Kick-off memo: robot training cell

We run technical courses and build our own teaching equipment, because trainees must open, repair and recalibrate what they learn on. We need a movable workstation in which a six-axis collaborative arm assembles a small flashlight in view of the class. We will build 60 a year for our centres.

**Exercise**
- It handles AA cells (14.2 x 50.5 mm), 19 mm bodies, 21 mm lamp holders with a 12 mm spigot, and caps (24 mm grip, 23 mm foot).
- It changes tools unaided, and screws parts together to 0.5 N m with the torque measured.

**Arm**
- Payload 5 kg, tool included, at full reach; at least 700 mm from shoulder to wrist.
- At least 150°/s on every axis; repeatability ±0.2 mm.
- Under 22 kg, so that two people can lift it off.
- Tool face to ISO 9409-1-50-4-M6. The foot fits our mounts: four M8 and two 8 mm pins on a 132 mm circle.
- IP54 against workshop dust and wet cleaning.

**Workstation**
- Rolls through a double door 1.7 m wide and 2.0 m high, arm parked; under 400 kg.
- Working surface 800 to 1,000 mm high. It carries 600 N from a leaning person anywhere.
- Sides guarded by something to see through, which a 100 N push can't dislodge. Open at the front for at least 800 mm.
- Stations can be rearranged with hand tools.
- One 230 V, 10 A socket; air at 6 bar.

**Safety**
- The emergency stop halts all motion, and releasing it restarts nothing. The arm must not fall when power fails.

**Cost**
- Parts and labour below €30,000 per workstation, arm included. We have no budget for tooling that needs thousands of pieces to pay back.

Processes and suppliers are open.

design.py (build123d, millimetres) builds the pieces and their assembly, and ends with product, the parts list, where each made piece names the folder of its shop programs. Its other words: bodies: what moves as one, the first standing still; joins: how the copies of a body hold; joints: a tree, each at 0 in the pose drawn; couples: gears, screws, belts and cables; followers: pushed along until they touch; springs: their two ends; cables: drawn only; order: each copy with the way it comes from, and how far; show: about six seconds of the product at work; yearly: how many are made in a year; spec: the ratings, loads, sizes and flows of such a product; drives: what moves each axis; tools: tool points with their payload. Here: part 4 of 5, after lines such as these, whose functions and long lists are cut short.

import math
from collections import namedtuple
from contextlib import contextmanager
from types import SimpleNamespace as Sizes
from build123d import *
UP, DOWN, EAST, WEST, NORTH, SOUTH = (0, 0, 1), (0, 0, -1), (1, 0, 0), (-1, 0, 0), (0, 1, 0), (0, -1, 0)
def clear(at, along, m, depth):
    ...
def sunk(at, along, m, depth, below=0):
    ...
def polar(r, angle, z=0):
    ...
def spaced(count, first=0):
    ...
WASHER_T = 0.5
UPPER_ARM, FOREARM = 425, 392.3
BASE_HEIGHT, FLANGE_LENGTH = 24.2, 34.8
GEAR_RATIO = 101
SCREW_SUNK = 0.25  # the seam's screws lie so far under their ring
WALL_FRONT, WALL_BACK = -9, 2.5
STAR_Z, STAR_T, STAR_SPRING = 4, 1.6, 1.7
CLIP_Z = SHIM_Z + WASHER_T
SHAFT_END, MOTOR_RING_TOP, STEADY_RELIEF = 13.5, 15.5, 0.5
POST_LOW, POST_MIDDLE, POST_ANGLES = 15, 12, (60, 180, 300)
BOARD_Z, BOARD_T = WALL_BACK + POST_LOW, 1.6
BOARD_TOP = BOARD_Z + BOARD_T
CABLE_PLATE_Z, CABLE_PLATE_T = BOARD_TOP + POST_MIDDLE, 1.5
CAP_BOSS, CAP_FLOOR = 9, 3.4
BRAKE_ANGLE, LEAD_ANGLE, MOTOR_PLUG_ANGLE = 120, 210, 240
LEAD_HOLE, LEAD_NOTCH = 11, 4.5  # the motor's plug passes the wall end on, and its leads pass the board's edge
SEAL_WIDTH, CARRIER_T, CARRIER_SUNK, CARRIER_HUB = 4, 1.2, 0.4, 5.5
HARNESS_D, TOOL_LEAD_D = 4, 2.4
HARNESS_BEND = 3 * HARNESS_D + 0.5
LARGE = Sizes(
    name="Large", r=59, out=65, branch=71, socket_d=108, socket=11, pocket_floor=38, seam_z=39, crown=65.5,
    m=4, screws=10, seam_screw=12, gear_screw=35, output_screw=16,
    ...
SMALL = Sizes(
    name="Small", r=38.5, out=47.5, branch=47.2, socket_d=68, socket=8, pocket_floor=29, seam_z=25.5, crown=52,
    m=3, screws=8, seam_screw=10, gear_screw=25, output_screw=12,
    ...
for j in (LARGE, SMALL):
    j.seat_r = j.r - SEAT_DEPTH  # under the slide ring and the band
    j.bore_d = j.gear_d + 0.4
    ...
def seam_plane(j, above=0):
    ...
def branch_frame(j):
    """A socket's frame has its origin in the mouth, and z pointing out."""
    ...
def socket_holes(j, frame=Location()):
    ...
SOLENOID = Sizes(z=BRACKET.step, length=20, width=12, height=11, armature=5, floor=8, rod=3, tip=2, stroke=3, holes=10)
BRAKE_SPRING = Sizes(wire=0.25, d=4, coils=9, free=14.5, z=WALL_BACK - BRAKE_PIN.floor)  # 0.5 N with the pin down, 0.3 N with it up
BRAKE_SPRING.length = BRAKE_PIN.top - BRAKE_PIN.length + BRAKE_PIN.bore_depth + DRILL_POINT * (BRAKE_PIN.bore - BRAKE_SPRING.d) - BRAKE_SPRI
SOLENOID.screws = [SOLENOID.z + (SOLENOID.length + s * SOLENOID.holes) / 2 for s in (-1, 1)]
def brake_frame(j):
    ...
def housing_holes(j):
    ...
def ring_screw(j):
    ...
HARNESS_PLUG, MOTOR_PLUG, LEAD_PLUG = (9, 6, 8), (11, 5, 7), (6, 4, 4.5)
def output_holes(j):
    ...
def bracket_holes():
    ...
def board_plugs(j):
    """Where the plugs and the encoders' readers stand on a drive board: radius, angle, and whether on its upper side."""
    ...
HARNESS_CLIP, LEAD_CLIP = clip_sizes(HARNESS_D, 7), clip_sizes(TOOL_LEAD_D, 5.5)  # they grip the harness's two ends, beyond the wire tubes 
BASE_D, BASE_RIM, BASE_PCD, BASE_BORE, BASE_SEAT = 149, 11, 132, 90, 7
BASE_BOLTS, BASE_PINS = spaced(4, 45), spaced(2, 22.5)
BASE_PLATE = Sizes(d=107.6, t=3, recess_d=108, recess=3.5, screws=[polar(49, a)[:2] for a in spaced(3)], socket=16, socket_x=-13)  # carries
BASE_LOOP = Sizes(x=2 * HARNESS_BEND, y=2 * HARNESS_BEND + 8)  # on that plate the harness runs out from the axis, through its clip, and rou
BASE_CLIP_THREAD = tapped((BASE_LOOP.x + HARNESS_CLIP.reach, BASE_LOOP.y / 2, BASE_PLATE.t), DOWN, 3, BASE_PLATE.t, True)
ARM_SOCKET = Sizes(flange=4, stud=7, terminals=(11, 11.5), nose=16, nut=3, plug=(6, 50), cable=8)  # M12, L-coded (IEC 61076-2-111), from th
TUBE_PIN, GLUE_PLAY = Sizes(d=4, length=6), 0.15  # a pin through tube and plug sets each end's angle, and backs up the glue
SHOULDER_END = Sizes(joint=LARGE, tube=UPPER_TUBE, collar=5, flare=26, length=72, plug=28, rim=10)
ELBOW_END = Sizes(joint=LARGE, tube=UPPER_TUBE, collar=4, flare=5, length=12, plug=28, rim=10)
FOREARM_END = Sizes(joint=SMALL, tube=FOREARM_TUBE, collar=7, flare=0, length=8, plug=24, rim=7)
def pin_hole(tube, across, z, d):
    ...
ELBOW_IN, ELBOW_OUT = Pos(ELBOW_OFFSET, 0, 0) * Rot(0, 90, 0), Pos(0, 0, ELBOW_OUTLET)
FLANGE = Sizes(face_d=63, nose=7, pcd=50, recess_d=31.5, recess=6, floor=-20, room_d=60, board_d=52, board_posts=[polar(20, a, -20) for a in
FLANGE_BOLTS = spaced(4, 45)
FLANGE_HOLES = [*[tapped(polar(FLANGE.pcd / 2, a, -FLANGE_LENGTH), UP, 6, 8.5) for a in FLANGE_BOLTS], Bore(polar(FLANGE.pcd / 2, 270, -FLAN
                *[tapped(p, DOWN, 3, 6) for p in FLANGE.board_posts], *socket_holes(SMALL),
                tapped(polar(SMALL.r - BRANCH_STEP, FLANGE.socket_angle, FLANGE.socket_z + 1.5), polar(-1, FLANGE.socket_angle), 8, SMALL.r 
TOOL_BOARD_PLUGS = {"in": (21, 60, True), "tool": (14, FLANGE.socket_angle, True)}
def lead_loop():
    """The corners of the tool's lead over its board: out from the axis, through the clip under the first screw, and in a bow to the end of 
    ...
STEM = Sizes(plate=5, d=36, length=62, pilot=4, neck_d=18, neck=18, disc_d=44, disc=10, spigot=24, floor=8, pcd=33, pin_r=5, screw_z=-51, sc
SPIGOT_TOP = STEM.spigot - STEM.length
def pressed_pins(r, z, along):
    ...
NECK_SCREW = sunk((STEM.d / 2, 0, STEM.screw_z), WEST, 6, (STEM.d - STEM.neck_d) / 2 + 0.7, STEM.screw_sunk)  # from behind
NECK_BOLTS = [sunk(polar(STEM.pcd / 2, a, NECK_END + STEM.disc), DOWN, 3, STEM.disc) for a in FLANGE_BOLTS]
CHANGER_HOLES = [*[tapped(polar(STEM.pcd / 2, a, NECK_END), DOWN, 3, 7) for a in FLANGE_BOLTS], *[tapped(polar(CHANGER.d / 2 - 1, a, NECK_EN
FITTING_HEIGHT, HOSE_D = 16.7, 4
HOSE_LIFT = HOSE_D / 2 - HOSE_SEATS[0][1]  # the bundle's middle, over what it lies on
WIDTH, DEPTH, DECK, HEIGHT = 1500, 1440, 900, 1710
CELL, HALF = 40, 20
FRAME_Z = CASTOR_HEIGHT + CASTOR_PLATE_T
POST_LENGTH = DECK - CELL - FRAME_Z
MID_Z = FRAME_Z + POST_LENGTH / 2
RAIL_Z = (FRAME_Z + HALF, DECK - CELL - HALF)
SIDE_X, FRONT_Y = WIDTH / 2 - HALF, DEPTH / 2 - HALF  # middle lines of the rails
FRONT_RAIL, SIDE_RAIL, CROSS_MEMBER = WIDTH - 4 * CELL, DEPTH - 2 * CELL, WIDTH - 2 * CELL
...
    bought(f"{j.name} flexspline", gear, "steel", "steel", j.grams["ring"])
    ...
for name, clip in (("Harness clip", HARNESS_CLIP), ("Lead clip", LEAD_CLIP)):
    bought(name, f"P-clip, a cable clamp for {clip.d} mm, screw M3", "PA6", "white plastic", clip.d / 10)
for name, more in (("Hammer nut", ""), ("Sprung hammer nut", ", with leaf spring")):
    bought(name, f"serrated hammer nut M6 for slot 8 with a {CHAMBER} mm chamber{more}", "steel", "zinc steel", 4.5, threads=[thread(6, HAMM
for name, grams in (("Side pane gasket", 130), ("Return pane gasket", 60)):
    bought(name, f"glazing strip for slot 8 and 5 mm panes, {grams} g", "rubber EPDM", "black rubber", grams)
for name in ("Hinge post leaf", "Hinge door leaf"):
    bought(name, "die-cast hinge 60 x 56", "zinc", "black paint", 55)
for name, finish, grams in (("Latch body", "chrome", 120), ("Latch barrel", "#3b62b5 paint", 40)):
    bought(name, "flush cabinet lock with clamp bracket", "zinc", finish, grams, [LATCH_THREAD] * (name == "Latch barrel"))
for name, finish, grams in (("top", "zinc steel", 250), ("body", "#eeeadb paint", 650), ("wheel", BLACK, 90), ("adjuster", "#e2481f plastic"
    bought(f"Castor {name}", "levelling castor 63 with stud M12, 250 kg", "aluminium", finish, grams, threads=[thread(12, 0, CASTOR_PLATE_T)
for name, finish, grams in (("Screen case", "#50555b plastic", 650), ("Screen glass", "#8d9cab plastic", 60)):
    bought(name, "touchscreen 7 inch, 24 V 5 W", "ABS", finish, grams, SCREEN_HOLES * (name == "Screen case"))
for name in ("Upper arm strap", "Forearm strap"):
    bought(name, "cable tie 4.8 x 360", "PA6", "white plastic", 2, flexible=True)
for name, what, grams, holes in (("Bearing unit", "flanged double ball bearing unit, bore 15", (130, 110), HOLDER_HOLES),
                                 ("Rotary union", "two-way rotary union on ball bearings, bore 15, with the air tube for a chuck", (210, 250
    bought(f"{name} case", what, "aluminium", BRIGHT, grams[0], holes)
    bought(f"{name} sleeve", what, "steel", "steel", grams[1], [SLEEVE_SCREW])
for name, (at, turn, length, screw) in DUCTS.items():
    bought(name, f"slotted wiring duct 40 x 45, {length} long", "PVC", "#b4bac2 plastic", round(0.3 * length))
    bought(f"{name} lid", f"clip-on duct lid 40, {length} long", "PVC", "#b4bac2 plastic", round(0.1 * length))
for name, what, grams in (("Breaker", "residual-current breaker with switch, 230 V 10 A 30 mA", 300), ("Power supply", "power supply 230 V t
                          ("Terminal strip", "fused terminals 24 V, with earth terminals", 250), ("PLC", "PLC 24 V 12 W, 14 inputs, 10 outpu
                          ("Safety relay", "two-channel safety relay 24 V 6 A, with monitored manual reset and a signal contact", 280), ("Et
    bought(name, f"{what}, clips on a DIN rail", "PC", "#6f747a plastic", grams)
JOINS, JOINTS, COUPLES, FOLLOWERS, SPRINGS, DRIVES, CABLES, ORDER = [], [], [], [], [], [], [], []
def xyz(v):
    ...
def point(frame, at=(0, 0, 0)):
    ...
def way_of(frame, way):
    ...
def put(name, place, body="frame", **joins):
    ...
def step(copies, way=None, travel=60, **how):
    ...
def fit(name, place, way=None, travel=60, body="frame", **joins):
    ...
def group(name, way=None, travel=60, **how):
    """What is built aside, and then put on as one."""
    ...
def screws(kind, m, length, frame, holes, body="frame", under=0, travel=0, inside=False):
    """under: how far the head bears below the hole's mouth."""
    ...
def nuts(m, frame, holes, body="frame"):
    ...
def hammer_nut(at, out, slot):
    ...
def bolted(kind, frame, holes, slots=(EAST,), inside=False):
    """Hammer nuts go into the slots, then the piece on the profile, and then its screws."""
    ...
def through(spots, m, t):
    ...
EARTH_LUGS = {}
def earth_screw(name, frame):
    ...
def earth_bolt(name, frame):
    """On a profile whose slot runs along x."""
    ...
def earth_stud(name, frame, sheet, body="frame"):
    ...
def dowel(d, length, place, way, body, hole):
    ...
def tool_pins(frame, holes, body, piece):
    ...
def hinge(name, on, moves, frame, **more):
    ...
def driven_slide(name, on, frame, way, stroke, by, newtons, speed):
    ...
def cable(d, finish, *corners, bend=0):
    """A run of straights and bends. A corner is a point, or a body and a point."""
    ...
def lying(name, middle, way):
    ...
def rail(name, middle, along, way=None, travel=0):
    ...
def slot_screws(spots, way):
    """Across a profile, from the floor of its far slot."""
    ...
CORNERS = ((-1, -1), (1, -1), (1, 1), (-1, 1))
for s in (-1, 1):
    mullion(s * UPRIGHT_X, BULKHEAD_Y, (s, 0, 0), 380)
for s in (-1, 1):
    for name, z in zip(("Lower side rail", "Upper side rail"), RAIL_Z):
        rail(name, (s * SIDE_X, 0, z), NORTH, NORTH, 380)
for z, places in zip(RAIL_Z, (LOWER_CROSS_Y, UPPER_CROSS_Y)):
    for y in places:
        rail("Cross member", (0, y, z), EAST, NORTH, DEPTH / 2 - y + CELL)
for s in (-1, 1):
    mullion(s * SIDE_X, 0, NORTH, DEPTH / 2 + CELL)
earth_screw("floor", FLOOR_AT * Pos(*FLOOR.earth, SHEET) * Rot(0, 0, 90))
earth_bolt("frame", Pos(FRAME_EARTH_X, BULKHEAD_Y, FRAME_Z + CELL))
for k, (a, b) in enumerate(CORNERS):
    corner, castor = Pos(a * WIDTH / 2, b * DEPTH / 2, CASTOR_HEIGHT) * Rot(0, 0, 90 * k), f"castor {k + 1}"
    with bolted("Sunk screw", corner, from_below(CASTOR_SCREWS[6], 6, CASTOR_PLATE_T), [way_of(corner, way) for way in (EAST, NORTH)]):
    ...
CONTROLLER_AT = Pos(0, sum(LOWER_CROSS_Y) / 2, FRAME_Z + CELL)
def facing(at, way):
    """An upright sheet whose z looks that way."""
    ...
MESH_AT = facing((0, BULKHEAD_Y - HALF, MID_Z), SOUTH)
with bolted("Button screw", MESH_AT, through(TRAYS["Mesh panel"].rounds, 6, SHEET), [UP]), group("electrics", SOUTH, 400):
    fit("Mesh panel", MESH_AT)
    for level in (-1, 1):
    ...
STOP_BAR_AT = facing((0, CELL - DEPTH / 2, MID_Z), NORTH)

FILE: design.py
with bolted("Button screw", STOP_BAR_AT, through(PLATES["Door stop bar"].rounds[:2], 6, STOP_BAR.t)), group("door stop", path=[[0, 45, 0], [0, 0, POST_LENGTH]]):
    fit("Door stop bar", STOP_BAR_AT)
    spots = mirrored(CATCH.x, CATCH.z)
    for name, z in (("Washer M3", WASHER_T), (f"Standoff {CATCH.post}", WASHER_T + CATCH.post), ("Door magnet", WASHER_T + CATCH.post + CATCH.height)):
        step([put(name, STOP_BAR_AT * Pos(x, y, -z)) for x, y in spots], SOUTH, 20)
    screws("Button screw", 3, 8, STOP_BAR_AT, through(spots, 3, STOP_BAR.t))

# ---- Deck
DECK_BOLTS = [*[[(s * SIDE_X, y) for y in DECK_BOLT_Y] for s in (-1, 1)], *[[(x, y) for x in DECK_BOLT_X] for y in (-FRONT_Y, BULKHEAD_Y, *UPPER_CROSS_Y, FRONT_Y)]]
PORTS = {"Console plank": CONSOLE_PORT, "Arm plank": ARM_AT, "Valve plank": VALVE_PORT}
planks = []
for k in range(DEPTH // PLANK):
    middle = PLANK * (k + 0.5) - DEPTH / 2
    name = next((name for name, (x, y) in PORTS.items() if abs(y - middle) < PLANK / 2), "Deck plank")
    with group("plank", UP):
        planks.append(fit(name, lying(name, (0, middle, DECK - HALF), EAST)))
        for x, y in sum(DECK_BOLTS, []):
            if abs(y - middle) < PLANK / 2:
                hammer_nut(Vector(x, y, DECK - CELL), DOWN, EAST)
        if name in PORTS:
            fit("Cable bush", Pos(*PORTS[name], DECK), UP, 50, snap=planks[-1])
        if name == "Console plank":
            earth_bolt("deck", Pos(*DECK_EARTH, DECK - CELL) * Rot(180, 0, 0))
for row in DECK_BOLTS:
    slot_screws([(x, y, RAIL_Z[1]) for x, y in row], UP)
for s in (-1, 1):
    fit("Deck end strip", Plane((s * PLANK_LENGTH / 2, 0, DECK - HALF), x_dir=NORTH, z_dir=(s, 0, 0)).location, (s, 0, 0), 20, glue=planks)  # with an elastic adhesive

# ---- Panels and doors
for a, b in CORNERS:
    frame, panel = facing((a * WIDTH / 2, b * (SIDE_RAIL + CELL) / 4, MID_Z), (-a, 0, 0)), TRAYS["Side panel"]
    with bolted("Button screw", frame, [clear((s * (panel.w / 2 - SHEET), y, HALF), (s, 0, 0), 6, SHEET + PANEL_PLAY) for s in (-1, 1) for y in panel.flange_holes], [UP], True):
        fit("Side panel", frame, (a, 0, 0))

for name, s in (("Right door", 1), ("Left door", -1)):
    body, frame = name.lower(), facing((s * (DOOR_W + DOOR_GAP) / 2, -DEPTH / 2, MID_Z), NORTH)
    pins = [Pos(s * HINGE_X, -DEPTH / 2 - HINGE.t, MID_Z + k * HINGE.z) * Rot(0, 90 - 90 * s, 0) for k in (-1, 1)]
    frame_holes, door_holes = ([sunk(tuple(point(pin, (side * HINGE.hole_x, 0, k * HINGE.hole_z))), NORTH, 6, grip) for pin in pins for k in (-1, 1)] for side, grip in ((1, HINGE.t), (-1, HINGE.t + SHEET)))
    with bolted("Sunk screw", Location(), frame_holes, [UP]), group(body, SOUTH, 80):
        leaf = fit(name, frame, body=body)
        earth_stud(body, frame * Pos(-s * DOOR_EARTH[0], DOOR_EARTH[1], SHEET), leaf, body)
        for pin in pins:
            step([put("Hinge post leaf", pin), put("Hinge door leaf", pin, body)], SOUTH, 20)
        screws("Sunk screw", 6, 16, Location(), door_holes, body)
        nuts(6, Location(), door_holes, body)
        if s < 0:
            window = facing((LATCH.x, -DEPTH / 2, MID_Z), NORTH)
            barrel = window * Pos(0, LATCH.barrel_y, 0)
            lock = step([put("Latch body", window, body, clamp=leaf), put("Latch barrel", barrel, "latch")], SOUTH)
    if s < 0:
        step([put("Latch cam", barrel * Pos(0, 0, LATCH.reach), "latch")], path=[[0, 15, 0], [-540, 0, 0]])
        screws("Button screw", 4, 8, barrel, through([(0, 0)], 4, LATCH.reach + 2), "latch", inside=True)
    hinge(body, "frame", body, pins[0], range=[0, 180], after={"latch": 90, **({"left door": 90} if s > 0 else {})})
hinge("latch", "left door", "latch", barrel, holds_by=lock)  # stops inside the lock leave it a quarter turn

REAR_AT, SUPPLY_AT = (facing((a * (REAR.w + DOOR_GAP) / 2, DEPTH / 2, MID_Z), NORTH) for a in (1, -1))
INLET_AT, SWITCH_AT = SUPPLY_AT * Pos(*SUPPLY.inlet, SHEET) * Rot(0, 180, 0), SUPPLY_AT * Pos(*SUPPLY.switch, SHEET)
with bolted("Button screw", REAR_AT, through(REAR.screws, 6, SHEET)):
    fit("Rear panel", REAR_AT, NORTH)
with bolted("Button screw", SUPPLY_AT, through(REAR.screws, 6, SHEET)), group("supply panel", NORTH, 80):
    fit("Supply panel", SUPPLY_AT)
    fit("Mains inlet", INLET_AT, NORTH, 40)
    fit("Inlet nut", INLET_AT * Pos(0, 0, SHEET), SOUTH, 40)
    fit("Main switch", SWITCH_AT, NORTH, 20)
    fit("Main switch block", SWITCH_AT * Pos(0, 0, -SHEET), SOUTH, 20)
    earth_screw("supply panel", SUPPLY_AT * Pos(SUPPLY.earth) * Rot(0, 180, 0))


# ---- Pedestal, racks and tool stand
def rack(at, base_name, post_name, top_name):
    """Gives the frame on its top, and that plate."""
    base, top, frame = PLATES[base_name], PLATES[top_name], Pos(*at, DECK)
    height = base.t + (POSTS[post_name][0] if post_name in POSTS else STAND_POST)
    with bolted("Sunk screw", frame, from_above(base.bolts, 6, base.t)), group("rack", UP, 30):
        fit(base_name, frame)
        step([put(post_name, frame * Pos(x, y, base.t)) for x, y in (base.posts if post_name in POSTS else [(0, 0)])], UP, 20)
        screws("Sunk screw", base.m, 20 if base.m == 6 else 25, frame, from_below(base.posts, base.m, base.t))
    frame *= Pos(0, 0, height)
    with group("rack top", UP, 30):
        copy = fit(top_name, frame)
        if top_name == "Chute table top":
            wedge = frame * Pos(WEDGE.x, 0, top.t)
            fit("Chute wedge", wedge, UP, 20)
            screws("Sunk screw", 6, 20, wedge * Pos(0, 0, -top.t), from_below(WEDGE.bolts, 6, top.t))
    screws("Sunk screw", base.m, top.t + (10 if base.m == 6 else 15), frame, from_above(base.posts, base.m, top.t))
    return frame * Pos(0, 0, top.t), copy


PEDESTAL, pedestal_top = rack(ARM_AT, "Pedestal base", "Pedestal post", "Pedestal top")
rack(STORAGE_AT, "Short rack base", "Short rack post", "Short rack top")
rack(BODY_RACK_AT, "Long rack base", "Long rack post", "Long rack top")
rack(CAP_RACK_AT, "Short rack base", "Rack post", "Short rack top")
SLOPE = rack(CHUTE_AT, "Table base", "Rack post", "Chute table top")[0] * Pos(WEDGE.x, 0, 0) * WEDGE_TOP
chute = fit("Chute", SLOPE, way_of(SLOPE, UP), 20)
screws("Sunk screw", 4, 16, SLOPE, CHUTE_HOLES)
for k in range(CELL_AA.count):
    fit("Cell", SLOPE * Pos(CHUTE.wall - CHUTE.behind + 0.25 + k * CELL_AA.length, 0, CHUTE.t - CHUTE.deep + CELL_AA.d / 2) * Rot(0, 90, 0), way_of(SLOPE, UP), 20, rests=chute)
ROUND_TABLE, round_top = rack(ROUND_TABLE_AT, "Table base", "Rack post", "Round table top")
step([put("Lamp holder", ROUND_TABLE * Pos(at), rests=round_top) for at in LAMP_HOLDERS], UP, 20)


def air_fittings(frame, holes, body="frame"):
    """Gives the frames of their mouths, with z pointing out."""
    seats = [frame * Plane(h.at, z_dir=-Vector(h.along)).location for h in holes]
    for seat in seats:
        fit("Air fitting", seat, way_of(seat, UP), 10, body)
    return [seat * Pos(0, 0, FITTING_HEIGHT) for seat in seats]


STAND, stand_top = rack(STAND_AT, "Tool stand base", "Tool stand post", "Tool stand top")
AIR_COLOURS = ("#1f4fb5 plastic", "#f2601c plastic")
for k, x in enumerate(TOOL_X, 1):
    frame = STAND * Pos(x, TOOL_Y, 0)
    sides = {f"gripper {k} {side} jaw": frame * Rot(0, 0, angle) for side, angle in (("right", 0), ("left", 180))}
    step([put("Locating pin", frame * Pos(s * STAND_PIN.r, 0, 0), press=stand_top) for s in (-1, 1)], UP, 20)
    sensor = STAND * Pos(x, TOOL_SENSOR.y, 0)
    fit("Tool sensor", sensor, UP, 20)
    screws("Cap screw", 3, 12, sensor, TOOL_SENSOR_HOLES)
    with group("tool", path=[[0, 0, STAND_PIN.proud + 4], [0, -80, 0]]):
        gripper, *jaws = step([put("Gripper body", frame), *[put("Gripper jaw", side, body) for body, side in sides.items()]])
        for (body, side), jaw in zip(sides.items(), jaws):
            back = side * Plane((FINGER.x, 0, TOOL.bottom - 0.5), x_dir=DOWN, z_dir=WEST).location
            finger_copy = fit("Cell finger" if k == 1 else "Finger", back, way_of(side, EAST), 30, body)
            if k > 1:
                fit("Finger pad", back * Pos(0, 0, FINGER_T["Finger"]), way_of(side, NORTH), 20, body, glue=finger_copy)
            screws("Cap screw", 3, 12, side, JAW_HOLES, body, -FINGER.back)
            driven_slide(body, "frame", side * Pos(TOOL.gap / 2, 0, TOOL.bottom), WEST, TOOL.stroke, [gripper, jaw], 34, 40)  # one piston moves both jaws
        with group("hanger", UP, 20):
            tool_pins(frame, HANGER_PINS, "frame", fit("Tool hanger", frame))
        fit("Tool plate", frame, UP, 20, rests=stand_top)
        screws("Cap screw", 6, 55, frame, through([(0, 0)], 6, TOOL.floor - 5))
        outlets, inlets = air_fittings(frame, TOOL_PLATE_HOLES), air_fittings(frame, GRIPPER_HOLES[1:])
    for finish, outlet, inlet in zip(AIR_COLOURS, outlets, inlets):  # from the tool plate's passages to the gripper's ports
        turn_in = point(inlet, (0, 0, 14))
        cable(HOSE_D, finish, outlet.position, point(outlet, (0, 0, 17)), turn_in - (0, 42, 0), turn_in, inlet.position)


# ---- The two fixtures
def fixture_walls(frame, front_name):
    """The front wall goes onto what stands, and then come base and rear wall."""
    front, rear = frame * facing((0, FIXTURE.wall, 0), SOUTH), frame * facing((0, FIXTURE.deep - FIXTURE.wall, 0), NORTH)
    low = from_above(SLAB_SCREWS[::2], 4, FIXTURE.wall)
    fit(front_name, front, SOUTH, 30)
    screws("Sunk screw", 4, 20, front, PLATES[front_name].holes[len(SLAB_SCREWS):])
    fit("Fixture base", frame * Pos(0, FIXTURE.deep / 2, 0), DOWN, 30)
    fit("Window wall", rear, NORTH, 30)
    for wall in (front, rear):
        screws("Sunk screw", 4, 20, wall, low)
    return front, rear


def fixture_top(frame, walls, unit, body):
    top, axis = frame * Pos(0, FIXTURE.deep / 2, HOLDER_Z), frame * Pos(0, FIXTURE.axis, 0)
    with group("fixture top", UP, 100):
        fit("Fixture top", top)
        step([put(f"{unit} case", axis), put(f"{unit} sleeve", axis, body)], DOWN, 80)
        screws("Sunk screw", 5, 20, axis * Pos(0, 0, HOLDER_Z), from_above(HOLDER_SCREWS, 5, FIXTURE.slab))
    for wall in walls:
        screws("Sunk screw", 4, 20, wall, from_above(SLAB_SCREWS[1::2], 4, FIXTURE.wall))


def lock_shaft(axis, body):
    screws("Set screw", 4, 4, axis, [SLEEVE_SCREW], body, (HOLDER.sleeve - HOLDER.journal) / 2 - 4)


def pulley(axis, body, way):
    frame = axis * Pos(0, 0, BELT.z)
    copy = fit("Pulley", frame, way, 120, body)
    screws("Set screw", 5, 10, frame, [PULLEY_SCREW], body, (PULLEY.hub_d - HOLDER.journal) / 2 - 10)
    return copy


DRIVE_FIXTURE, CHUCK_FIXTURE = (Pos(x, FIXTURE.front, DECK) for x in (FIXTURE.drive_x, FIXTURE.chuck_x))
DRIVE_AXIS, CHUCK_AXIS = (frame * Pos(0, FIXTURE.axis, 0) for frame in (DRIVE_FIXTURE, CHUCK_FIXTURE))
FIXTURE_BOLTS = from_above(FIXTURE.bolts, 6, FIXTURE.slab)
with bolted("Sunk screw", DRIVE_FIXTURE, FIXTURE_BOLTS), group("drive fixture", UP, 30):
    shelf = DRIVE_FIXTURE * Pos(0, FIXTURE.wall + SHELF.deep / 2, MOTOR.top)
    fit("Motor shelf", shelf)
    step([put("Shelf gusset", DRIVE_FIXTURE * facing((s * GUSSET_X - SHELF.gusset / 2, FIXTURE.wall, MOTOR.top), EAST)) for s in (-1, 1)], DOWN, 20)
    screws("Sunk screw", 4, 20, shelf, PLATES["Motor shelf"].holes[-2:])
    motor = step([put("Spindle motor", DRIVE_AXIS), put("Spindle motor shaft", DRIVE_AXIS, "spindle")], DOWN)
    screws("Sunk screw", 6, 20, DRIVE_AXIS * Pos(0, 0, MOTOR.top), from_above(MOTOR_SCREWS, 6, SHELF.t))
    fit("Coupling", DRIVE_AXIS * Pos(0, 0, COUPLING.z[0]), UP, 30, "spindle")
    step([put("Torque sensor", DRIVE_AXIS), put("Torque sensor shaft", DRIVE_AXIS, "spindle")], UP, 30)
    fit("Coupling", DRIVE_AXIS * Pos(0, 0, COUPLING.z[1]), UP, 30, "spindle")
    fixture_top(DRIVE_FIXTURE, fixture_walls(DRIVE_FIXTURE, "Drive wall"), "Bearing unit", "spindle")
    fit("Drive shaft", DRIVE_AXIS, UP, 100, "spindle")
    lock_shaft(DRIVE_AXIS, "spindle")
    for z in COUPLING.z:
        screws("Set screw", 5, 10, DRIVE_AXIS * Pos(0, 0, z), COUPLING_SCREWS, "spindle")
    drive_pulley = pulley(DRIVE_AXIS, "spindle", UP)
    fit("Hand wheel", DRIVE_AXIS, UP, 30, "spindle")
    screws("Set screw", 6, 16, DRIVE_AXIS, [WHEEL_SCREW], "spindle", (HAND_WHEEL.d - HOLDER.journal) / 2 - 16)
with bolted("Sunk screw", CHUCK_FIXTURE, FIXTURE_BOLTS), group("chuck fixture", UP, 30):
    fixture_top(CHUCK_FIXTURE, fixture_walls(CHUCK_FIXTURE, "Window wall"), "Rotary union", "chuck")
    UNION_MOUTHS = air_fittings(CHUCK_AXIS, UNION_HOLES)
    with group("chuck", UP, 100):
        sides = {f"chuck jaw {k}": CHUCK_AXIS * Rot(0, 0, angle) for k, angle in enumerate(spaced(3), 1)}
        chuck, *slides = step([put("Chuck body", CHUCK_AXIS, "chuck"), *[put("Chuck slide", side, body) for body, side in sides.items()]])
        for (body, side), slide in zip(sides.items(), slides):
            jaw = side * Pos(0, 0, CHUCK_TOP + 0.5)
            fit("Chuck jaw", jaw, UP, 20, body)
            screws("Cap screw", 3, 16, jaw, CHUCK_JAW_HOLES[1::2], body, CHUCK_JAW_HOLES[1].depth)
            driven_slide(body, "chuck", jaw * Pos(CHUCK.screws[0], 0, 0), WEST, CHUCK.stroke, [chuck, slide], 130, 40)  # one piston moves all three jaws
        fit("Chuck shaft", CHUCK_AXIS, DOWN, 20, "chuck")
        screws("Sunk screw", 4, 12, CHUCK_AXIS, CHUCK_SHAFT_HOLES, "chuck")
        chuck_pulley = pulley(CHUCK_AXIS, "chuck", DOWN)
    lock_shaft(CHUCK_AXIS, "chuck")
belt = step([put("Belt", DRIVE_AXIS * Pos(BELT.span / 2, 0, BELT.z))], in_place="wound")[0]  # laid over the pulleys, and tightened by sliding a fixture along the deck's slots
for name, axis in (("Drive cover", DRIVE_AXIS), ("Chuck cover", CHUCK_AXIS)):
    frame = axis * Pos(0, 0, FIXTURE.height)
    fit(name, frame, UP, 110)
    screws("Cap screw", 4, 12, frame, through(COVERS.screws[::3], 4, COVERS.wall))
frame = DRIVE_AXIS * Pos(BELT.span / 2, 0, FIXTURE.height)
fit("Middle cover", frame, UP, 110)
screws("Cap screw", 4, 12, frame, through(MIDDLE_COVER.screws, 4, COVERS.wall))
hinge("spindle", "frame", "spindle", DRIVE_AXIS * Pos(0, 0, HOLDER_Z))
hinge("chuck", "frame", "chuck", CHUCK_AXIS * Pos(0, 0, HOLDER_Z))
COUPLES.append({"follows": "chuck", "drive": "spindle", "between": [chuck_pulley, drive_pulley], "belt": belt})
DRIVES.append({"joint": "spindle", "by": motor, "rated": 2.5, "peak": 4, "speed": 720})

# ---- Ducts, valves and console
for name, (at, turn, length, screw) in DUCTS.items():
    frame = Pos(*at, DECK) * Rot(0, 0, turn)
    with bolted("Button screw", frame, through(mirrored(screw), 6, DUCT.wall)):
        channel = fit(name, frame, UP, 30)
    fit(f"{name} lid", frame, UP, 20, clamp=channel)
for name, unit in (("Valve island", VALVES), ("Terminal board", IO_BOARD), ("Air unit", AIR_UNIT)):
    frame = Pos(*unit.at, DECK)
    with bolted("Button screw", frame, through(mirrored(unit.screw), 6, FOOT_T)):
        step([put(name, frame), *[put("Valve coil", frame * Pos(at)) for at in VALVES.coils if unit is VALVES]], UP, 30)
frame, used = Pos(*VALVES.at, DECK), CHUCK_AIR + CHANGER_AIR
step([put("Port plug", frame * Pos(h.at)) for port, h in VALVE_PORTS.items() if port not in used], UP, 10)
VALVE_MOUTHS = dict(zip(used, air_fittings(frame, [VALVE_PORTS[port] for port in used])))
frame = Pos(*AIR_BRACKET.at, DECK)
with bolted("Button screw", frame, through(AIR_BRACKET.bolts, 6, AIR_BRACKET.t)):
    fit("Air bracket", frame, UP, 30)
fit("Shut-off valve", frame, NORTH, 30)
screws("Button screw", 4, 12, frame, SHUT_OFF_HOLES, under=-AIR_BRACKET.t)

CONSOLE_AT = Pos(*CONSOLE.at, DECK)
PANEL = CONSOLE_AT * DESK
with bolted("Button screw", CONSOLE_AT, through([(s * CONSOLE.screw_x, CONSOLE.screw_y) for s in (-1, 1)], 6, SHEET)), group("console", UP, 30):
    console, out = fit("Console", CONSOLE_AT), way_of(PANEL, UP)
    for s, x in ((-1, -CONSOLE.w / 2), (1, CONSOLE.w / 2 - SHEET)):
        fit("Console cheek", CONSOLE_AT * facing((x, 0, 0), EAST), (s, 0, 0), 20, weld=console)
    earth_stud("console", CONSOLE_AT * facing((CONSOLE.earth[0], CONSOLE.deep - SHEET, CONSOLE.earth[1]), SOUTH), console)
    frame = PANEL * Pos(CONSOLE.screen)
    step([put("Screen case", frame), put("Screen glass", frame * Pos(0, 0, SCREEN.t - 1))], out, 40)
    fit("Screen clamp", frame, -out, 32)
    screws("Button screw", 4, 8, frame, SCREEN_HOLES, under=-SHEET)
    step([put(name, PANEL * Pos(CONSOLE.stop)) for name in ("Stop collar", "Stop head")], out, 20)
    for at in CONSOLE.buttons:
        step([put(name, PANEL * Pos(at)) for name in ("Legend holder", "Legend card")], out, 20)
    step([put("Button", PANEL * Pos(*at, LEGEND_T)) for at in CONSOLE.buttons], out, 20)
    step([put("Contact block", PANEL * Pos(*at, -SHEET)) for at in (CONSOLE.stop, *CONSOLE.buttons)], -out, 14)

# ======================================================================================================================
# ======================================================================================================================
POSE = {"base": -BASE_TURN, "shoulder": 182, "elbow": 94, "wrist 1": 174, "wrist 2": -90, "wrist 3": 0}  # between each housing and its output
AXIS_RANGE, AXIS_SPEED = [-360, 360], 180


def axis_of(name, j, housing_frame, socket, housing_body, output_body):
    return Sizes(name=name, j=j, H=housing_frame, socket=socket, O=socket * Pos(0, 0, j.out), body=housing_body, output=output_body, rotor=f"{name} rotor", up=way_of(housing_frame, UP))


def housing_on(name, j, socket, housing_body, output_body):
    return axis_of(name, j, socket * Rot(0, 0, POSE[name]) * Pos(0, 0, j.out), socket, housing_body, output_body)


def output_of(name, j, housing_frame, housing_body, output_body):
    return axis_of(name, j, housing_frame, housing_frame * Rot(0, 0, POSE[name]) * Pos(0, 0, -j.out), housing_body, output_body)


BASE_AT = PEDESTAL * Rot(0, 0, BASE_TURN)
J1 = housing_on("base", LARGE, BASE_AT * Pos(0, 0, BASE_HEIGHT), "shoulder link", "frame")
J2 = housing_on("shoulder", LARGE, J1.H * branch_frame(LARGE), "upper arm", "shoulder link")
J3 = output_of("elbow", LARGE, J2.H * Pos(UPPER_ARM, 0, 0) * Rot(0, 0, 180), "upper arm", "forearm")
ELBOW_AT = J3.socket * ELBOW_IN.inverse()
J4 = output_of("wrist 1", SMALL, ELBOW_AT * Plane((0, 0, FOREARM), x_dir=DOWN, z_dir=WEST).location, "forearm", "wrist 1 link")
J5 = output_of("wrist 2", SMALL, J4.socket * branch_frame(SMALL).inverse(), "wrist 1 link", "wrist 2 link")
J6 = output_of("wrist 3", SMALL, J5.socket * branch_frame(SMALL).inverse(), "wrist 2 link", "tool")
AXES = (J1, J2, J3, J4, J5, J6)
TOOL_FACE = J6.socket * Pos(0, 0, -FLANGE_LENGTH)
BOARD_PARTS = {"in": "Harness plug", "out": "Harness plug", "brake": "Lead plug", "motor": "Motor plug", "motor reader": "Encoder reader", "output reader": "Encoder reader"}


def on_board(r, angle, upper):
    """From the board's underside."""
    return Pos(polar(r, angle, BOARD_T * upper)) * Rot(0, 0, angle + 90) * Rot(180 * (not upper), 0, 0)


def bearing_rings(j, seat, frame, inner_body, outer_body, inner, outer):
    return [put(f"Bearing {j.bearings[seat]} {ring} ring", frame, body, **joins) for ring, body, joins in (("inner", inner_body, inner), ("outer", outer_body, outer))]


def standoffs(a, length, z):
    step([put(f"Standoff {length}", a.H * Pos(polar(a.j.post_r, angle, z)), a.body) for angle in POST_ANGLES], a.up, 20)

def joint_module(a, way=None, travel=30):
    j, H, O, up, size = a.j, a.H, a.O, a.up, a.j.name
    variant, parts = ("End", {**BOARD_PARTS, "out": "Lead plug"}) if a is J6 else (size, BOARD_PARTS)  # the thin lead to the tool starts in wrist 3
    with group(f"{size.lower()} joint", way, travel):
        case = fit(f"{size} housing", H, body=a.body)
        stator = fit(f"{size} stator", H, -up, 70, a.body, glue=case)
        with group("rotor", -up, 100):
            shaft = fit(f"{size} rotor shaft", H, body=a.rotor)
            magnets = fit(f"{size} magnet ring", H, up, 60, a.rotor, glue=shaft)
            step(bearing_rings(j, "rear", H * Pos(0, 0, WALL_FRONT), a.rotor, a.body, {"press": shaft}, {}), up, 30)
            step(bearing_rings(j, "steady", H * Pos(0, 0, SHAFT_END - j.steady[2]), a.output, a.rotor, {}, {}), up, 10)
        with group("brake hub", up, 70):
            hub = fit(f"{size} brake hub", H, body=a.rotor, press=shaft)
            fit(f"{size} brake lining", H, up, 10, a.rotor, glue=hub)
        with group("gear", -up, 50):
            gear = step([put(f"{size} flexspline", H, a.body), put(f"{size} circular spline", O, a.output)])
            with group("seal", up, 20):
                carrier = fit(f"{size} seal carrier", H, body=a.body, glue=gear[0])
                fit(f"{size} shaft seal", H * Pos(0, 0, j.gear_top - CARRIER_HUB), -up, 10, a.body, press=carrier)
        screws("Cap screw", j.m, j.gear_screw, H, housing_holes(j)[:j.screws], a.body, -j.gear_ring)
        wave = fit(f"{size} wave generator", H, -up, 30, a.rotor, press=shaft)
        step(bearing_rings(j, "front", O * Pos(0, 0, j.front_z), a.rotor, a.output, {"press": shaft}, {}), -up, 30)  # pressed home by its inner ring, with the shaft's rear end on an anvil
        with group("output", -up, 120):  # its pocket slides over the bearing's outer ring
            flange = fit(f"{size} output flange", O, body=a.output)
            fit(f"{size} wire tube", H, up, 30, a.output, glue=flange)
            fit(f"{size} preload washer", O, up, 110, a.output)
        screws("Cap screw", j.m, j.output_screw, O, output_holes(j)[:j.screws], a.output, j.m + 0.5)
        clutch = [fit(f"{size} brake star", H * Pos(0, 0, STAR_Z), up, 70, f"{a.name} star"), fit(f"{size} star spring", H, up, 70, a.rotor)]
        fit(f"{size} shim", H, up, 70, a.rotor)
        fit(f"{size} circlip", H * Pos(0, 0, CLIP_Z), up, 70, a.rotor, snap=shaft)
        fit(f"{size} motor ring", H, up, 70, a.rotor, glue=shaft)
        brake, catch = H * brake_frame(j), f"{a.name} brake pin"
        spring = fit("Brake spring", brake * Pos(0, 0, BRAKE_SPRING.z), up, 70, a.body)
        pin = fit("Brake pin", brake, up, 70, catch)
        with group("brake", up, 70):
            fit("Brake bracket", brake, body=a.body)
            solenoid = step([put("Solenoid frame", brake, a.body), put("Solenoid plunger", brake, f"{a.name} brake")], way_of(brake, NORTH), 30)
            screws("Cap screw", 2, 5, brake, bracket_holes()[2:], a.body)
        screws("Cap screw", 3, 8, brake, bracket_holes()[:2], a.body)
        standoffs(a, POST_LOW, WALL_BACK)
        with group("board", up, 60):
            board = fit(f"{variant} drive board", H * Pos(0, 0, BOARD_Z), body=a.body)
            for upper in (False, True):
                step([put(parts[name], H * Pos(0, 0, BOARD_Z) * on_board(*spot), a.body, solder=board) for name, spot in board_plugs(j).items() if spot[2] == upper], up if upper else -up, 10)
        fit(f"{size} output ring", H, up, 50, a.output)
        seat = H * Plane(ring_screw(j).at, z_dir=-Vector(ring_screw(j).along)).location
        fit("Dog screw", seat, way_of(seat, UP), 7, a.output)
        standoffs(a, POST_MIDDLE, BOARD_TOP)
        with group("cable plate", up, 40):
            guide = fit(f"{size} cable plate", H * Pos(0, 0, CABLE_PLATE_Z), body=a.body)
            fit(f"{variant} grommet", H * Pos(0, 0, CABLE_PLATE_Z), up, 10, a.body, snap=guide)
        standoffs(a, j.post_top, CABLE_PLATE_Z + CABLE_PLATE_T)
    carried = a in (J1, J2)  # their housings ride on their outputs
    hinge(a.name, *((a.output, a.body) if carried else (a.body, a.output)), H * Pos(0, 0, j.gear_top - j.gear_ring / 2), range=AXIS_RANGE)
    hinge(a.rotor, a.body, a.rotor, H * Pos(0, 0, WALL_FRONT))
    hinge(f"{a.name} star", a.rotor, f"{a.name} star", H * Pos(0, 0, STAR_Z), holds_by=clutch[::-1])  # it slips when the brake falls in at speed
    COUPLES.append({"follows": a.rotor, "drive": a.name, "ratio": -GEAR_RATIO if carried else GEAR_RATIO, "between": [wave, gear[not carried]], "unit": True})
    DRIVES.append({"joint": a.name, "by": [stator, magnets], "rated": j.rated, "peak": j.peak, "speed": AXIS_SPEED, "brake": True})
    driven_slide(f"{a.name} brake", a.body, brake * Pos(0, 0, SOLENOID.z), UP, SOLENOID.stroke, solenoid, 0.6, 200)  # the coil only pushes down; the pin's spring brings the plunger back
    JOINTS.append({"name": catch, "type": "slide", "on": a.body, "moves": catch, "at": xyz(point(brake, (0, 0, WALL_BACK))), "axis": xyz(up), "range": [0, SOLENOID.stroke]})
    FOLLOWERS.append({"joint": catch, "between": [pin, solenoid[1]], "toward": 1})
    SPRINGS.append({"copy": spring, "from": [a.body, xyz(point(brake, (0, 0, BRAKE_SPRING.z)))], "to": [catch, xyz(point(brake, (0, 0, BRAKE_SPRING.z + BRAKE_SPRING.length)))]})


def seam(j, socket, body):
    """Radial screws, and the ring that hides them."""
    screws("Sunk screw", j.m, j.seam_screw, socket, socket_holes(j), body, SCREW_SUNK)
    step([put(f"{j.name} slide ring", socket, body)], in_place="opened")


def close_joint(a):
    seam(a.j, a.socket, a.output)
    step([put(f"{a.j.name} sealing band", a.H, a.body)], in_place="opened")  # a closed ring, stretched over the housing


def link_tube(name, first, last, sockets, body):
    """A tube with both its ends bonded in, put into the first socket."""
    along = way_of(sockets[0], UP)
    with group(name.lower(), along, 30):
        tube = fit(name, sockets[0] * Pos(0, 0, first[1].length), body=body)
        for (end, sizes), socket in zip((first, last), sockets):
            plug_copy = fit(end, socket, -way_of(socket, UP), 40, body, glue=tube)
            hole = pin_hole(sizes.tube, sizes.tube.d, sizes.length + sizes.plug / 2, TUBE_PIN.d)
            seat = socket * Plane(hole.at, z_dir=hole.along).location
            dowel(TUBE_PIN.d, TUBE_PIN.length, seat, way_of(seat, DOWN), body, plug_copy)
    seam(first[1].joint, sockets[0], body)


for angle in BASE_PINS:
    dowel(8, 20, BASE_AT * Pos(polar(BASE_PCD / 2, angle, -12)), UP, "frame", pedestal_top)
BASE_PLATE_AT = BASE_AT * Pos(0, 0, BASE_PLATE.recess - BASE_PLATE.t)
ARM_SOCKET_AT = BASE_PLATE_AT * Pos(BASE_PLATE.socket_x, 0, 0)
with group("base", UP, 30):
    fit("Base", BASE_AT)
    fit("Base plate", BASE_PLATE_AT, DOWN, 20)
    screws("Sunk screw", 3, 8, BASE_PLATE_AT, from_below(BASE_PLATE.screws, 3, BASE_PLATE.t))
    fit("Arm socket", ARM_SOCKET_AT, DOWN, 20)
    fit("Arm socket nut", ARM_SOCKET_AT * Pos(0, 0, BASE_PLATE.t), UP, 30)
    fit("Harness clip", BASE_PLATE_AT * Pos(BASE_CLIP_THREAD.at) * Rot(0, 0, 180), UP, 30)
    screws("Button screw", 3, 5, BASE_PLATE_AT, [BASE_CLIP_THREAD], under=-HARNESS_CLIP.foot)
step([put("Arm plug", ARM_SOCKET_AT)], path=[[0, 0, -14], [0, -120, 0]])
screws("Cap screw", 8, 20, BASE_AT, [clear(polar(BASE_PCD / 2, angle, BASE_SEAT), DOWN, 8, BASE_SEAT) for angle in BASE_BOLTS])
with group("shoulder", UP, 30):
    joint_module(J1)
    joint_module(J2, J2.up)
    close_joint(J2)
close_joint(J1)
UPPER_SOCKETS, FOREARM_SOCKETS = [J2.H * branch_frame(LARGE), J3.H * branch_frame(LARGE)], [ELBOW_AT * ELBOW_OUT, J4.H * branch_frame(SMALL)]
link_tube("Upper arm tube", ("Shoulder tube end", SHOULDER_END), ("Elbow tube end", ELBOW_END), UPPER_SOCKETS, "upper arm")
joint_module(J3, way_of(J3.H, WEST))
seam(LARGE, UPPER_SOCKETS[1], "upper arm")
fit("Elbow", ELBOW_AT, -J3.up, 30, "forearm")
close_joint(J3)
link_tube("Forearm tube", ("Forearm tube end", FOREARM_END), ("Forearm tube end", FOREARM_END), FOREARM_SOCKETS, "forearm")
joint_module(J4, way_of(J4.H, WEST))
seam(SMALL, FOREARM_SOCKETS[1], "forearm")
for before, a in ((J4, J5), (J5, J6)):
    joint_module(a, -before.up)
    close_joint(before)
with group("tool flange", -J6.up, 30):
    tool_flange, frame = fit("Tool flange", J6.socket, body="tool"), J6.socket * Pos(0, 0, FLANGE.floor + FLANGE.post)
    step([put(f"Standoff {FLANGE.post}", J6.socket * Pos(at), "tool") for at in FLANGE.board_posts], J6.up, 30)
    with group("board", J6.up, 30):
        board = fit("Tool board", frame, body="tool")
        step([put("Lead plug", frame * on_board(*spot), "tool", solder=board) for spot in TOOL_BOARD_PLUGS.values()], J6.up, 10)
    fit("Lead clip", frame * Pos(*FLANGE.board_posts[0][:2], BOARD_T), J6.up, 30, "tool")
    for at, length, grip in zip(FLANGE.board_posts, (6, 5), (BOARD_T + LEAD_CLIP.foot, BOARD_T)):
        screws("Button screw", 3, length, frame, through([at], 3, grip), "tool")
    outlet = J6.socket * Plane(FLANGE_HOLES[-1].at, z_dir=-Vector(FLANGE_HOLES[-1].along)).location
    fit("Tool socket", outlet, way_of(outlet, UP), 20, "tool")
close_joint(J6)
for a in AXES:
    fit(f"{a.j.name} gasket", a.H * seam_plane(a.j).location, a.up, 50, a.body)
    fit(f"{a.j.name} cap", a.H, a.up, 50, a.body)
    seats = [polar(a.j.post_r, angle, a.j.boss_z + CAP_FLOOR) for angle in POST_ANGLES]
    step([put("Sealing washer", a.H * Pos(at), a.body) for at in seats], a.up, 30)
    screws("Button screw", 3, 8, a.H, through(seats, 3, seats[0][2] + WASHER_T), a.body, travel=30)

with group("stem", -J6.up, 30):
    dowel(6, 10, TOOL_FACE * Pos(polar(FLANGE.pcd / 2, 270, -STEM.plate)), J6.up, "tool", fit("Tool stem", TOOL_FACE, body="tool"))
for hole in FLANGE_HOLES[:len(FLANGE_BOLTS)]:
    screws("Cap screw", 6, 12, J6.socket, [hole], "tool", -STEM.plate)
with group("changer", -J6.up, 40):
    fit("Changer master", TOOL_FACE, body="tool")
    neck = fit("Tool neck", TOOL_FACE, J6.up, 20, "tool")
    screws("Sunk screw", 3, 16, TOOL_FACE, NECK_BOLTS, "tool")
    tool_pins(TOOL_FACE, pressed_pins(STEM.pin_r, SPIGOT_TOP, DOWN), "tool", neck)
    CHANGER_MOUTHS = air_fittings(TOOL_FACE, CHANGER_HOLES[len(FLANGE_BOLTS):], "tool")
screws("Sunk screw", 6, 20, TOOL_FACE, [NECK_SCREW], "tool", STEM.screw_sunk)


# ---- Guards
def glaze(name, at, way):
    frame = facing((*at, DECK + GUARD_POST / 2), way)
    with group("glazing", UP, GUARD_POST):
        fit(name, frame * Pos(0, 0, -PANE_T / 2))
        step([put(f"{name} gasket", frame)], in_place="wound")  # four cut lengths, pushed onto the pane's edges


RETURN_X, END_POST_X = SIDE_X - HALF - GUARD_RETURN / 2, SIDE_X - CELL - GUARD_RETURN
FOOT_Z, TOP_Z = (DECK + z for z in GUARD_ENDS)
for a in (-1, 1):
    bolts = [*[(a * SIDE_X, y) for y in GUARD_BOLT_Y[::2]], *[(a * RETURN_X, b * FRONT_Y) for b in (-1, 1)]]
    for at in bolts:
        hammer_nut(Vector(*at, DECK), UP, EAST)
    rail("Guard foot rail", (a * SIDE_X, 0, FOOT_Z), (0, -a, 0), UP, 30)
    posts = step([put("Guard corner post", Pos(a * SIDE_X, b * FRONT_Y, DECK) * Rot(0, 0, 90 * CORNERS.index((a, b)) + 180)) for b in (-1, 1)], UP)
    for b in (-1, 1):
        rail("Guard foot return", (a * RETURN_X, b * FRONT_Y, FOOT_Z), (b, 0, 0), UP, GUARD_POST)
    slot_screws([(*at, FOOT_Z) for at in bolts], DOWN)
    posts = posts + step([put("Guard end post", Pos(a * END_POST_X, b * FRONT_Y, DECK) * Rot(0, 0, 90 - 90 * b)) for b in (-1, 1)], UP)
    glaze("Side pane", (a * SIDE_X, 0), EAST)
    rail("Guard top rail", (a * SIDE_X, 0, TOP_Z), (0, -a, 0), UP, 60)
    for b in (-1, 1):
        glaze("Return pane", (a * RETURN_X, b * FRONT_Y), NORTH)
        rail("Guard top return", (a * RETURN_X, b * FRONT_Y, TOP_Z), (b, 0, 0), UP, 60)
    step([put("Post cap", Pos(a * x, b * FRONT_Y, DECK + GUARD_POST), press=copy) for (x, b), copy in zip([(x, b) for x in (SIDE_X, END_POST_X) for b in (-1, 1)], posts)], UP, 20)  # their pegs are ribbed, and crush in the bore


# ======================================================================================================================
# Cables and hoses
# ======================================================================================================================
LOOP_Z, PLUG_TOP = 42, BOARD_TOP + HARNESS_PLUG[2]
ARCH_Z = CABLE_PLATE_Z + CABLE_PLATE_T + 2 + HARNESS_BEND  # the harness is straight where the grommet grips it


def tube_side(a, plug_top=PLUG_TOP):
    """From a board's plug over the cable plate and down the wire tube, where the harness twists as the joint turns."""
    r, angle, upper = board_plugs(a.j)["out"]
    return [*[(a.body, point(a.H, at)) for at in (polar(r, angle, plug_top), polar(r, angle, ARCH_Z), (0, 0, ARCH_Z))], (a.output, point(a.H, (0, 0, a.j.spigot_end + 5)))]


def branch_side(a):
    """From a board's other plug down past the board, and through the window into the branch."""
    r, angle, upper = board_plugs(a.j)["in"]
    return [(a.body, point(a.H, at)) for at in (polar(r, angle, PLUG_TOP), polar(r, angle, LOOP_Z), (a.j.riser_x, 0, LOOP_Z), (a.j.riser_x, 0, 0))]


CONTROLLER_TOP = CONTROLLER_AT.position.Z + CONTROLLER.size[2]
TOOL_PLUG_TOP = FLANGE.floor + FLANGE.post + BOARD_T + LEAD_PLUG[2]
grip = point(ARM_SOCKET_AT, (0, 0, -ARM_SOCKET.plug[1]))
cable(ARM_SOCKET.cable, "grey plastic", (0, 240, CONTROLLER_TOP), (0, 240, 700), (*ARM_AT, 700), (*ARM_AT, DECK + 25), grip - (0, 0, 20), grip)
on_plate, terminals = BASE_PLATE.t + HARNESS_CLIP.lift, (ARM_SOCKET.stud + ARM_SOCKET.terminals[1]) / 2
BASE_RUN = [point(BASE_PLATE_AT, at) for at in ((BASE_PLATE.socket_x, ARM_SOCKET.terminals[0] / 2, terminals), (BASE_PLATE.socket_x, BASE_LOOP.y, terminals),
                                                (BASE_LOOP.x, BASE_LOOP.y, on_plate), (BASE_LOOP.x, 0, on_plate), (0, 0, on_plate))]  # its bends give when the twist shortens the harness
for run in (BASE_RUN + tube_side(J1)[-2::-1], branch_side(J1) + tube_side(J2)[::-1], branch_side(J2) + branch_side(J3)[::-1],
            [*tube_side(J3), ("forearm", ELBOW_AT.position), *branch_side(J4)[::-1]], tube_side(J4) + branch_side(J5)[::-1], tube_side(J5) + branch_side(J6)[::-1]):
    cable(HARNESS_D, "grey plastic", *run)  # four loose wires, whose contacts go into the plug once they are threaded
cable(TOOL_LEAD_D, "grey plastic", *tube_side(J6, BOARD_TOP + LEAD_PLUG[2])[:-1], *[("tool", point(J6.socket, (*at, FLANGE.floor + FLANGE.post + BOARD_T + LEAD_CLIP.lift))) for at in lead_loop()])
cable(1.5, BLACK, *[("tool", point(J6.socket, polar(r, FLANGE.socket_angle, TOOL_PLUG_TOP - 2.5))) for r in (TOOL_BOARD_PLUGS["tool"][0] + LEAD_PLUG[1] / 2, FLANGE.room_d / 2 + 0.1)])
for a in AXES:
    j, brake = a.j, a.H * brake_frame(a.j)
    for k, finish in enumerate(("red plastic", "white plastic", BLACK)):  # the motor's three phases lean away from the star, pass the board's edge, and arch over to their plug
        aside, notch, top = (1 - k) * (j.lead_d + 0.1), j.board_d / 2 - LEAD_NOTCH / 2, BOARD_TOP + MOTOR_PLUG[2]
        arch = top + 3 * j.lead_d + 1.5 + k * (j.lead_d + 0.4)
        rise = ((j.lead_r - 3, j.stack_top + j.overhang), (j.lead_r - 3, -3), (notch, BOARD_Z - 3), (notch, arch))
        cable(j.lead_d, finish, *[(a.body, point(a.H * Rot(0, 0, LEAD_ANGLE), (r, aside, z))) for r, z in rise],
              *[(a.body, point(a.H * Rot(0, 0, MOTOR_PLUG_ANGLE), (j.lead_r, 3 * (k - 1), z))) for z in (arch, top)])
    r, angle, upper = board_plugs(j)["brake"]
    for aside in (-0.7, 0.7):
        cable(1.2, "blue plastic", *[(a.body, point(brake, (3.5 + aside, -3.5, z))) for z in (SOLENOID.z + SOLENOID.length, LOOP_Z - 2)],
              *[(a.body, point(a.H, polar(r + aside, angle, z))) for z in (LOOP_Z - 2, BOARD_TOP + LEAD_PLUG[2])])


def terminal(name, side, aside=0, out=18):
    """On the upper or lower side of a module."""
    w, h, deep, level, x = MODULES[name]
    return point(MESH_AT, (x + aside, level * MESH.rail_y + side * h / 2, SHEET + out))


def at_height(at, z):
    return Vector(at.X, at.Y, z)


def wire(d, finish, start, end, z):
    cable(d, finish, start, at_height(start, z), at_height(end, z), end)


def to_controller(d, finish, start, x):
    """Under the mesh panel."""
    z, front = FRAME_Z + CELL + 28, CONTROLLER_AT.position.Y - CONTROLLER.size[1] / 2
    cable(d, finish, start, at_height(start, z), (start.X, -300, z), (x, 100, z), (x, front, z))


def through_port(port, aside, end, z):
    """From over a bush in the deck down to a module."""
    x, y = Vector(port).X + aside[0], Vector(port).Y + aside[1]
    return [(x, y, z), at_height(end, z), end]


MAINS, SIGNAL, EARTH, ON_FLOOR = "black rubber", "grey plastic", "#9ab820 plastic", FRAME_Z + 3
INLET_BACK, SWITCH_BACK = point(INLET_AT, (0, 0, SUPPLY.inlet_deep)), point(SWITCH_AT, (0, 0, -SHEET - SUPPLY.switch_deep))
start, end = INLET_BACK + (0, 0, 5), SWITCH_BACK - (0, 0, 14)
cable(8, MAINS, start, (start.X, 630, start.Z), (end.X, 630, end.Z), end)
start, end = SWITCH_BACK + (0, 0, 14), terminal("Breaker", 1, 0, 40)  # well clear of the mesh panel's flange
cable(8, MAINS, start, (start.X, 600, start.Z), (-620, 500, 480), (-620, end.Y, 480), at_height(end, 480), end)
start, end = INLET_BACK - (0, 0, 6), terminal("Terminal strip", -1, -48)
cable(3, EARTH, start, (start.X, 600, start.Z), (-620, 500, 215), (-620, end.Y, 215), at_height(end, 215), end)
start, end = INLET_BACK + (6, 0, -3), EARTH_LUGS["supply panel"]
cable(3, EARTH, start, start - (0, 25, 0), (end.X, start.Y - 25, end.Z - 40), end - (0, 0, 40), end)
wire(3, EARTH, terminal("Power supply", -1, 18, 30), terminal("Terminal strip", -1, -42, 26), 255)
to_controller(3, EARTH, terminal("Terminal strip", -1, 6), -150)
start, end = EARTH_LUGS["deck"], terminal("Terminal strip", 1, 48, 26)
cable(3, EARTH, start, start + (0, 30, 0), (end.X, -500, start.Z - 60), (end.X, -500, 430), at_height(end, 430), end)
start = EARTH_LUGS["console"]
cable(3, EARTH, start, start - (0, 0, 30), (*CONSOLE_PORT, DECK + 55), *through_port(CONSOLE_PORT, (0, 0), terminal("Terminal strip", 1, 34, 26), 410))
for name, aside in (("mesh panel", -36), ("floor", -24)):
    start, end = EARTH_LUGS[name], terminal("Terminal strip", -1, aside)
    cable(3, EARTH, start, (end.X, start.Y, start.Z), at_height(end, start.Z + 45), end)
start, end = EARTH_LUGS["frame"], terminal("Terminal strip", -1, FRAME_EARTH_X - MODULES["Terminal strip"][4])
cable(3, EARTH, start, at_height(end, start.Z), end)
for body, aside in (("left door", -12), ("right door", 24)):  # a loop lets the door swing
    start, end = EARTH_LUGS[body], terminal("Terminal strip", -1, aside)
    cable(3, EARTH, (body, start), (body, start - (0, 0, 30)), (start.X, -660, 190), (start.X, -620, 330), (0.8 * start.X, -590, ON_FLOOR), (end.X, -590, ON_FLOOR), at_height(end, ON_FLOOR + 60), end)
wire(6, MAINS, terminal("Breaker", -1, 12), terminal("Power supply", -1), 272)
to_controller(7, MAINS, terminal("Breaker", -1, -16), -180)
wire(5, "red plastic", terminal("Power supply", 1), terminal("Terminal strip", 1, -45), 460)
for name, aside, z in (("PLC", -30, 480), ("Ethernet switch", -15, 495), ("Safety relay", 45, 510)):
    wire(3, "red plastic", terminal("Terminal strip", 1, aside), terminal(name, -1, -8), z)
wire(4, "red plastic", terminal("Safety relay", -1, 8, 40), terminal("Stepper drive", 1, 12, 40), 525)
wire(3, "red plastic", terminal("Safety relay", 1, -12, 40), terminal("PLC", 1, 48, 30), 705)
wire(4, SIGNAL, terminal("PLC", -1, 20, 40), terminal("Stepper drive", 1, -12, 40), 510)
wire(5, "green plastic", terminal("PLC", 1, 40), terminal("Ethernet switch", 1), 690)
to_controller(5, "green plastic", terminal("Ethernet switch", -1, 10, 50), -60)
to_controller(5, "yellow plastic", terminal("Safety relay", -1, 0, 70), 60)
for start, aside, end, z in ((point(PANEL, (CONSOLE.screen[0], CONSOLE.screen[1] + 30, -SCREEN.deep)), (-4, 4), terminal("Ethernet switch", 1, 0, 45), 740),
                             (point(PANEL, (CONSOLE.screen[0] - 30, CONSOLE.screen[1] + 30, -SCREEN.deep)), (-4, -4), terminal("Terminal strip", 1, 20, 24), 450),
                             (point(PANEL, (*CONSOLE.stop, -SHEET - CONTACT_DEPTH)), (4, 4), terminal("Safety relay", 1), 720),
                             (point(PANEL, (*CONSOLE.buttons[0], -SHEET - CONTACT_DEPTH)), (4, -4), terminal("PLC", 1, 20, 45), 760)):
    down = through_port(CONSOLE_PORT, aside, end, z)
    cable(4, SIGNAL, start, start + way_of(PANEL, DOWN) * 18, (*down[0][:2], DECK + 32), *down)
for button in CONSOLE.buttons[1:3]:  # the PLC's three buttons share one cable
    cable(2, SIGNAL, *[point(PANEL, (*at, -SHEET - CONTACT_DEPTH - behind)) for at, behind in ((button, 0), (button, 10), (CONSOLE.buttons[0], 10), (CONSOLE.buttons[0], 0))])
start, down = point(PANEL, (*CONSOLE.buttons[3], -SHEET - CONTACT_DEPTH)), through_port(CONSOLE_PORT, (7.2, 0), terminal("Safety relay", 1, 12, 70), 700)
cable(3, "blue plastic", start, start + way_of(PANEL, DOWN) * 12, (*down[0][:2], DECK + 24), *down)  # the fourth is the reset, and goes to the safety relay
wire(3, SIGNAL, terminal("Safety relay", 1, 12, 55), terminal("PLC", 1, 0, 55), 675)  # the relay's signal contact


def from_cabinet(aside, end, z):
    """From a module round the mesh panel's edge and up through the bush by the valves."""
    x, y = VALVE_PORT[0] + aside[0], VALVE_PORT[1] + aside[1]
    return [end, at_height(end, z), (-560, end.Y, z), (-560, y, z), (x, y, z)]


def along_ducts(x, leave, z):
    """Through a slot into the cross duct, along the long duct, and out through one of its slots."""
    cross, long = DUCTS["Cross duct"][0][1] - 8, DUCTS["Long duct"][0][0]
    return [(x, cross, DECK + z), (long, cross, DECK + z), (long, leave, DECK + z)]


SENSOR_PLUG, MOTOR_SIDE = point(DRIVE_AXIS, (0, SENSOR_BACK - FIXTURE.wall + 2, SENSOR_Z)), point(DRIVE_AXIS, (0, -MOTOR.square / 2, MOTOR.top - 45))
cable(5, "#f2601c plastic", *from_cabinet((2, -5), terminal("Stepper drive", 1, 0, 65), 545), (-438, 335, DECK + 18), *along_ducts(-438, -532, 18), (MOTOR_SIDE.X, -532, DECK + 18),
      (MOTOR_SIDE.X, -475, MOTOR_SIDE.Z), MOTOR_SIDE)
cable(4, "black rubber", *from_cabinet((2, 5), terminal("PLC", 1, -20), 700), (-438, 345, DECK + 30), *along_ducts(-438, -548, 30), (SENSOR_PLUG.X + 12, -548, DECK + 30), (SENSOR_PLUG.X + 12, -470, DECK + 60),
      (SENSOR_PLUG.X, -470, SENSOR_PLUG.Z), SENSOR_PLUG)
ENCODER_PLUG, FIXTURE_SIDE = point(DRIVE_AXIS, (0, 0, MOTOR.top - MOTOR.length)), FIXTURE.drive_x + FIXTURE.w / 2 + 12
cable(3, "#38b0e8 plastic", *from_cabinet((6, 0), terminal("Stepper drive", 1, 0, 85), 560), (-434, 340, DECK + 13.5), (-422, 310, DECK + 13.5), *along_ducts(-422, -532, 13.5), (-545, -532, DECK + 13.5),
      (-490, -478, DECK + 35), (FIXTURE_SIDE, -470, DECK + 5), (FIXTURE_SIDE, ENCODER_PLUG.Y, DECK + 30), at_height(ENCODER_PLUG, DECK + 30), ENCODER_PLUG)
BOARD_TERMINAL = Vector(IO_BOARD.at[0] + 41, IO_BOARD.at[1] - 15, DECK + IO_BOARD.top)
cable(6, SIGNAL, *from_cabinet((-5, 0), terminal("PLC", 1, -40), 720), (-445, 340, DECK + 90), at_height(BOARD_TERMINAL, DECK + 90), BOARD_TERMINAL)
for k, (x, y) in enumerate(VALVES.coils):
    wire(2.5, "black rubber", Vector(VALVES.at[0] + x + (15 - y) / 2, VALVES.at[1] + y, DECK + VALVES.coil), BOARD_TERMINAL + (10 * k - 82, 0, 0), DECK + VALVES.coil + 14)

for k, x in enumerate(TOOL_X):  # along the stand's top, down behind its post, and over the duct to the terminal board
    s, across, down, height = TOOL_SENSOR, 14 + 4 * (k in (0, 3)), 4 * k - 6, DECK + 76 - 4 * k
    over_top = [point(STAND, (*at, s.t / 2)) for at in ((x, s.y + s.length), (x, across), (down, across), (down, 72 + 4 * k))]
    foot, end = at_height(over_top[-1], DECK + s.lead / 2), BOARD_TERMINAL + (7.5 * k - 26, 30, 0)
    rise = Vector(-340 - 4 * k, end.Y, foot.Z)
    cable(s.lead, "black rubber", *over_top, foot, (rise.X, foot.Y, foot.Z), rise, at_height(rise, height), at_height(end, height), end)

AIR_IN, AIR_OUT = (Vector(AIR_UNIT.at[0] + s * 22, AIR_UNIT.at[1], DECK + 60) for s in (1, -1))
SHUT_OFF = Vector(AIR_BRACKET.at[0], AIR_BRACKET.at[1] + AIR_BRACKET.back + AIR_BRACKET.t + 9, DECK + 110)
cable(8, AIR_COLOURS[1], SHUT_OFF, at_height(SHUT_OFF, AIR_IN.Z), (-480, SHUT_OFF.Y, AIR_IN.Z), (-530, AIR_IN.Y, AIR_IN.Z), AIR_IN)
cable(8, AIR_COLOURS[1], AIR_OUT, AIR_OUT - (30, 0, 0), (AIR_OUT.X - 30, VALVES.at[1], DECK + 20), (VALVES.at[0] - (VALVES.count * VALVES.pitch + 10) / 2, VALVES.at[1], DECK + 20))


def from_valve(k, port):
    """Up out of a valve, and over to the front."""
    (x, y, z), rise = VALVE_MOUTHS[k, port].position, DECK + 100 + 12 * port
    return [(x, y, z), (x, y, rise), (x, 385 - 12 * port, rise)]


def strapped(socket, along, angle):
    """A strap's frame, on the tube's axis, with y toward the hoses."""
    return socket * Pos(0, 0, along) * Rot(0, 0, angle - 90)


def on_tube(body, strap, tube):
    return body, point(strap, (0, tube.d / 2 + HOSE_LIFT, 0)), way_of(strap, NORTH), way_of(strap, UP)


UPPER_STRAP, FOREARM_STRAPS = strapped(UPPER_SOCKETS[0], 82, 45), [strapped(FOREARM_SOCKETS[0], along, 180) for along in (33, 183)]
ON_DECK = DECK + HOSE_LIFT
